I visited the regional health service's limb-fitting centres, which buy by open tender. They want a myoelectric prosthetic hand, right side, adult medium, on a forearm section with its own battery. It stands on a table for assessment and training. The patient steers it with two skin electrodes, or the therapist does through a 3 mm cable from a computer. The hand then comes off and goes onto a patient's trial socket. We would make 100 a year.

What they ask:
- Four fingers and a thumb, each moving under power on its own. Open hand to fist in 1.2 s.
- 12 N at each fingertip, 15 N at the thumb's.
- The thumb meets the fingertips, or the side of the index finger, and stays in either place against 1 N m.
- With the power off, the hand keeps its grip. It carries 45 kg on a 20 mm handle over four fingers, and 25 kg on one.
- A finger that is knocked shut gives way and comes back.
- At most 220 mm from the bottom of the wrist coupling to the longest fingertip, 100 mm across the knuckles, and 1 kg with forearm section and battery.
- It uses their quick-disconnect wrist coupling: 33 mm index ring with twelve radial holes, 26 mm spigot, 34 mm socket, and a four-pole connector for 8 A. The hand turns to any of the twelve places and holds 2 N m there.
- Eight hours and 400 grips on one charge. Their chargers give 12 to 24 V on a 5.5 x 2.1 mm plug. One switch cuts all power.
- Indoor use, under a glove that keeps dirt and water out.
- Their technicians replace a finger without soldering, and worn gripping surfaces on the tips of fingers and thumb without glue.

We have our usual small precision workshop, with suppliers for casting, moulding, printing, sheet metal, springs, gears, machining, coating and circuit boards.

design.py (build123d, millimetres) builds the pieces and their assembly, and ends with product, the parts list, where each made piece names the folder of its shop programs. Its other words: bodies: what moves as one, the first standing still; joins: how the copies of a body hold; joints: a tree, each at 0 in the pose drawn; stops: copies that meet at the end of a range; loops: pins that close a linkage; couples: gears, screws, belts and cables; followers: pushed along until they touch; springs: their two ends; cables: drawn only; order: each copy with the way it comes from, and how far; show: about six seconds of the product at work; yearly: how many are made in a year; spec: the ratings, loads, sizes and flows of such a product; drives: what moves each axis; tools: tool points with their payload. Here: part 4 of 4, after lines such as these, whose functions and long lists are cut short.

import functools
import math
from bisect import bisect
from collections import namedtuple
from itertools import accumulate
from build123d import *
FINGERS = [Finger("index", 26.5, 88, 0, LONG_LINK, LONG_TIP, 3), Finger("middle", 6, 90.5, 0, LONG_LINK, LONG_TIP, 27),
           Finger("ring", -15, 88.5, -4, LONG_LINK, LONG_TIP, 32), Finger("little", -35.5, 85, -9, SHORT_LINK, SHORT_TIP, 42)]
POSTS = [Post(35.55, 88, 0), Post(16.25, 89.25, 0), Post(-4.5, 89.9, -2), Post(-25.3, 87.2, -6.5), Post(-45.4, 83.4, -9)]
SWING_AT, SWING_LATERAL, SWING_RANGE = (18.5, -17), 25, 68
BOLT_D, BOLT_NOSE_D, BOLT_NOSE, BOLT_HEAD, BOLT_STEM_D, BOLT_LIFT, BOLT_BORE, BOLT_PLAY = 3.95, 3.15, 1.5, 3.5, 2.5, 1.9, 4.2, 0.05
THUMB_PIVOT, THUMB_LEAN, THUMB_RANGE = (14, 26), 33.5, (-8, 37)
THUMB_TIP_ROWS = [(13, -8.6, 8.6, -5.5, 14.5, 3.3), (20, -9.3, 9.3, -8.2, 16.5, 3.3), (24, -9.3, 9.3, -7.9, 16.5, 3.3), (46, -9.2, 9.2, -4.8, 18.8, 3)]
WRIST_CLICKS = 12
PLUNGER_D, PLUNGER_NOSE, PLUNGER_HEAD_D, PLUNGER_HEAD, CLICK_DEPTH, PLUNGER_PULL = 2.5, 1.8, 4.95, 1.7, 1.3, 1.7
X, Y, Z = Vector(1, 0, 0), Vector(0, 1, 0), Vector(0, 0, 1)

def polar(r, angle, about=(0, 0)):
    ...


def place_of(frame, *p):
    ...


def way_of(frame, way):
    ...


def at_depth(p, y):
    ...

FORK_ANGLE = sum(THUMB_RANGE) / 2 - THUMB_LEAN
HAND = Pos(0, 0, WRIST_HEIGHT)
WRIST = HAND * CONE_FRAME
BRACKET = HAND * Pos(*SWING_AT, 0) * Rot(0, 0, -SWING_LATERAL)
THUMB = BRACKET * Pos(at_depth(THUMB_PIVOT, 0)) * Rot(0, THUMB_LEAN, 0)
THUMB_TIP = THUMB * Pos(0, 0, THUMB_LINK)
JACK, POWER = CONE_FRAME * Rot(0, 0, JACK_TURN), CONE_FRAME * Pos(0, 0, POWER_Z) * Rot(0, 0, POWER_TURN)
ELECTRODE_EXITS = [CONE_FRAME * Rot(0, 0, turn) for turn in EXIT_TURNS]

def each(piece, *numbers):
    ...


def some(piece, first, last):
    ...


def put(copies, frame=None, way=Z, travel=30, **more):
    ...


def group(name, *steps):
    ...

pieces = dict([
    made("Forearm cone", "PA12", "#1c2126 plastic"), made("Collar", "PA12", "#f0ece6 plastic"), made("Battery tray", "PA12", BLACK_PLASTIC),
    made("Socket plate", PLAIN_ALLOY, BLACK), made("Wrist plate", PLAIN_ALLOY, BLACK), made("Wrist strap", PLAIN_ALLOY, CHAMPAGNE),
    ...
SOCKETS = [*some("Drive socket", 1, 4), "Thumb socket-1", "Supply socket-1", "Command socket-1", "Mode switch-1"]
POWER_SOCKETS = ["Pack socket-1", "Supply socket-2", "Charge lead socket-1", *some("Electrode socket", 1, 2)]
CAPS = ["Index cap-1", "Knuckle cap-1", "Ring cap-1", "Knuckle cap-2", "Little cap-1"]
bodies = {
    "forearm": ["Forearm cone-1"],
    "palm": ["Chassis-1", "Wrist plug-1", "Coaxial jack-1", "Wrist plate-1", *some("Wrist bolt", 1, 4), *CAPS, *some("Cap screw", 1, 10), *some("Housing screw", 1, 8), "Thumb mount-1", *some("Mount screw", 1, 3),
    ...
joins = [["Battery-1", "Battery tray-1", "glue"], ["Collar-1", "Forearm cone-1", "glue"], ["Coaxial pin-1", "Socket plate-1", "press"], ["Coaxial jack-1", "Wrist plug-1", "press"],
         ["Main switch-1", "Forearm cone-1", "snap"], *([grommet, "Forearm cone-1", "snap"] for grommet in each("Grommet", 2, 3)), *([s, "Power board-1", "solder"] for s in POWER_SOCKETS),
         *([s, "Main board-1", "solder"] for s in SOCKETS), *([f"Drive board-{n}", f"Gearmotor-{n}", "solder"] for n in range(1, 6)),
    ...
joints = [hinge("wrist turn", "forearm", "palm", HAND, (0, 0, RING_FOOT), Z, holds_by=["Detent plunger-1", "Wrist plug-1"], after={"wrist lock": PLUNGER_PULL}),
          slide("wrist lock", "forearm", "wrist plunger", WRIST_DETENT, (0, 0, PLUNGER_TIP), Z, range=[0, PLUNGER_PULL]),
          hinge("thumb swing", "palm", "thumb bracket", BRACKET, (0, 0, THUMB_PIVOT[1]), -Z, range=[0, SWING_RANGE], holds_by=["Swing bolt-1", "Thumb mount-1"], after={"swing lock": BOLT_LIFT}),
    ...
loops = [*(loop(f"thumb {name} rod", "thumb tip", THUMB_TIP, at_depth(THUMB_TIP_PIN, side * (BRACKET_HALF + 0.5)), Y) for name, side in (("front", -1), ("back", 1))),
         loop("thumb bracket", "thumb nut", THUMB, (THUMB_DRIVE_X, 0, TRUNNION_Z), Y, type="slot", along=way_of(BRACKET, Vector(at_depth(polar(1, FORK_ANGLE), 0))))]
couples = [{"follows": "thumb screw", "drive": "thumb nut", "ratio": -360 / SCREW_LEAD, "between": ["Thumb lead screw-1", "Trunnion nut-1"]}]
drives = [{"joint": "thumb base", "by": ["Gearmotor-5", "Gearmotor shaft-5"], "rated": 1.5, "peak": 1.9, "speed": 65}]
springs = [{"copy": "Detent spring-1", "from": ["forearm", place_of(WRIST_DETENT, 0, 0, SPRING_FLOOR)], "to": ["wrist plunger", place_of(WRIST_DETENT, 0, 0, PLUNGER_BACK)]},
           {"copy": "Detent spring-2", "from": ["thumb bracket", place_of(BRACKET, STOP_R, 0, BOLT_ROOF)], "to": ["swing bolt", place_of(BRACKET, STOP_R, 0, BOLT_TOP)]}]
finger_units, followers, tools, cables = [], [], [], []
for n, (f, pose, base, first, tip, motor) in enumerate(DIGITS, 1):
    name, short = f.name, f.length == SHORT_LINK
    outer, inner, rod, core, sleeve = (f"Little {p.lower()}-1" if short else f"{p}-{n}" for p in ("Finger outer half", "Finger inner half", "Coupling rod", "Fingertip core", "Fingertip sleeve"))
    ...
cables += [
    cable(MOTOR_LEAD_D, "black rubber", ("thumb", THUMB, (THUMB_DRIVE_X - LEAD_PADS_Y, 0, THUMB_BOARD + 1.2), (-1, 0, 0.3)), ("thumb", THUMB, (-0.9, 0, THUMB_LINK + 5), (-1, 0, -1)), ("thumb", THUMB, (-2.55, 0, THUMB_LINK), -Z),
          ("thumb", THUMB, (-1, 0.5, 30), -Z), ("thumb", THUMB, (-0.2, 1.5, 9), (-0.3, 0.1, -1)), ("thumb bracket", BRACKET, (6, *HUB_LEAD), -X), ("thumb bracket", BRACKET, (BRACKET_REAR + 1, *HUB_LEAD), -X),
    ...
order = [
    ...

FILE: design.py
    group("thumb unit", put("Thumb hub-1"), put("Magnet-1", BRACKET, Z, 8), put("@thumb drive", BRACKET, at_depth(polar(1, FORK_ANGLE), 0), 25), put("@thumb back", THUMB, Y, 20), put("@thumb front", THUMB, -Y, 20),
          put([*some("Thumb screw", 1, 2), "Motor lock screw-1"], THUMB, -Y, 15), put("Thumb rib pad-1", THUMB, -X, 5),
          put("@back plate", THUMB, Y, 10), put(some("Plate screw", 6, 8), THUMB, Y, 12), put("@thumb end", THUMB, Y, 30), put("@front plate", THUMB, -Y, 10), put("Thumb tip front plate-1", THUMB, -Y, 10),
          put([*some("Plate screw", 1, 5), *each("Plate screw", 9, 10), *some("Thumb pivot screw", 1, 2)], THUMB, -Y, 25),
          put("Detent spring-2", BRACKET, -Z, 15), put("Swing bolt-1", BRACKET, -Z, 12)),
    group("mounted thumb", put("@thumb unit"), put("Thumb mount-1", HAND, Y, 40, aside={"Swing bolt-1": [0, 0, BOLT_LIFT - 0.2]}), put("Hall switch-1", HAND, Y, 12), put(each("Thrust washer", 6, 7), BRACKET, -X, 15),
          put(["Swing pin-1", "Stop pin-1"], HAND, -Z, 20), put("Swing pin-2", HAND, Z, 15)),
    group("board", put("Main board-1"), put(SOCKETS, HAND, Y, 10)),
    group("back", put("Back cover-1"), put("Mode button-1", HAND, -Y, 15), put("Grommet-1", HAND, -Y, 15)),
    group("plug", put("Wrist plug-1"), put("Coaxial jack-1", HAND, -Z, 20)),
    group("hand", put("Chassis-1"), put("Wrist plate-1", HAND, -Z, 15), put("@plug", HAND, -Z, 15), put(some("Wrist bolt", 1, 4), HAND, -Z, 30),
          *(put(f"@{f.name} unit", HAND, -Y, 60) for f in FINGERS), put(some("Housing screw", 1, 8), HAND, Y, 12),
          *({"put": [cap], "path": [way_of(Rot(0, post.fan, 0), Z * -5), (0, -40, 0)]} for cap, post in zip(CAPS, POSTS)), put(some("Cap screw", 1, 10), HAND, -Y, 60),
          put("Palm frame-1", HAND, -Y, 40), put(some("Frame screw", 1, 3), HAND, -Y, 25), put("Palm pad-1", HAND, -Y, 15), put("Palm cover-1", HAND, -Y, 40),
          put([*some("Pad screw", 1, 2), *some("Flange screw", 1, 3), *some("Cover screw", 1, 2)], HAND, -Y, 25),
          put("@mounted thumb", HAND, -Y, 50), put(some("Mount screw", 1, 3), HAND, Y, 20), put("@board", HAND, Y, 15), put(some("Board screw", 1, 4), HAND, Y, 12), put("@back", HAND, Y, 20), put([*some("Cover screw", 3, 6), "Edge screw-1"], HAND, Y, 20)),
    group("receiver", put("Socket plate-1"), put("Coaxial pin-1", HAND, Z, 10), put("Wrist socket-1", HAND, Z, 20), put(some("Socket screw", 1, 3), HAND, -Z, 15)),
    group("power board", put("Power board-1"), put(POWER_SOCKETS, HAND, Z, 10)),
    group("battery", put("Battery tray-1"), put("Battery-1", HAND, Z, 45), put("@power board", HAND, Z, 20), put(some("Power board screw", 1, 2), HAND, Z, 20)),
    group("lock cheek", put("Wrist cheek-2"), put("Detent spring-1", WRIST, X, 20), put("Detent plunger-1", WRIST, X, 20), put("Detent knob-1", WRIST, -X, 10)),
    put("Forearm cone-1"), *(put(f"Grommet-{n}", way, Y, 15) for n, way in enumerate(ELECTRODE_EXITS, 2)), put("Charging socket-1", JACK, Y, 20), put("Socket nut-1", JACK, -Y, 15), put("Collar-1", HAND, Z, 20), put("@receiver", HAND, Z, 20), put("Wrist cheek-1", HAND, Z, 20), put("@lock cheek", HAND, Z, 20),
    put(some("Cheek bolt", 1, 4), HAND, -Z, 70), put(["Wrist strap-1"], WRIST, -Y, 15), put(["Wrist strap-2"], WRIST, Y, 15), put(some("Strap screw", 1, 4), WRIST, -Y, 12), put(some("Strap screw", 5, 8), WRIST, Y, 12),
    put("@battery", HAND, -Z, 45), put("Tray screw-1", WRIST, -Y, 25), put("Tray screw-2", WRIST, Y, 25),
    put("Main switch-1", WRIST, Y, 25), put("@hand", HAND, Z, 25, aside={copy: way_of(WRIST, X * -PLUNGER_PULL) for copy in bodies["wrist plunger"]})]


def grip(*bends, **more):
    return {**{f"{f.name} knuckle": bend - f.bend for f, bend in zip(FINGERS, bends)}, **more}


def locks(drawn):
    return {"wrist lock": drawn * PLUNGER_PULL, "swing lock": drawn * BOLT_LIFT}


product = {
    "name": "Myoelectric prosthetic robot hand with five lead-screw drives",
    "yearly": 100,
    "pieces": pieces, "bodies": bodies, "joins": joins, "joints": joints, "loops": loops, "couples": couples, "drives": drives, "springs": springs, "followers": followers,
    "stops": [{"joint": "thumb swing", "at": at, "between": ["Stop pin-1", "Thumb mount-1"]} for at in (0, SWING_RANGE)],
    "tools": [*tools, {"on": "Thumb pad-1", "at": place_of(THUMB_TIP, THUMB_TIP_ROWS[2][3], 0, THUMB_TIP_ROWS[2][0]), "payload_kg": 1.5}],
    "cables": cables, "order": order,
    "show": [{"move": grip(0, 0, 0, 0, **{"thumb base": THUMB_RANGE[0]}), "seconds": 0.7},
             {"move": grip(88, 88, 88, 88), "seconds": 1.1},
             {"move": grip(4, 4, 4, 4, **locks(1)), "seconds": 1},
             {"move": {"thumb swing": SWING_RANGE, "wrist turn": 360 / WRIST_CLICKS}, "seconds": 0.7},
             {"move": locks(0), "seconds": 0.2},
             {"move": grip(42, 43, 80, 80, **{"thumb base": 8}), "seconds": 1},
             {"move": grip(*(f.bend for f in FINGERS), **{"thumb base": 0}, **locks(1)), "seconds": 0.7},
             {"move": {"thumb swing": 0, "wrist turn": 0}, "seconds": 0.7},
             {"move": locks(0), "seconds": 0.2}],
    # Mass; 280 g for cone, receiver and battery are an estimate.
    # Power: 12 W while four fingers run, 55 W for the moment in which all five drives stall.
    "spec": {"grams": 870, "volts": 7.4, "watts": 12}}
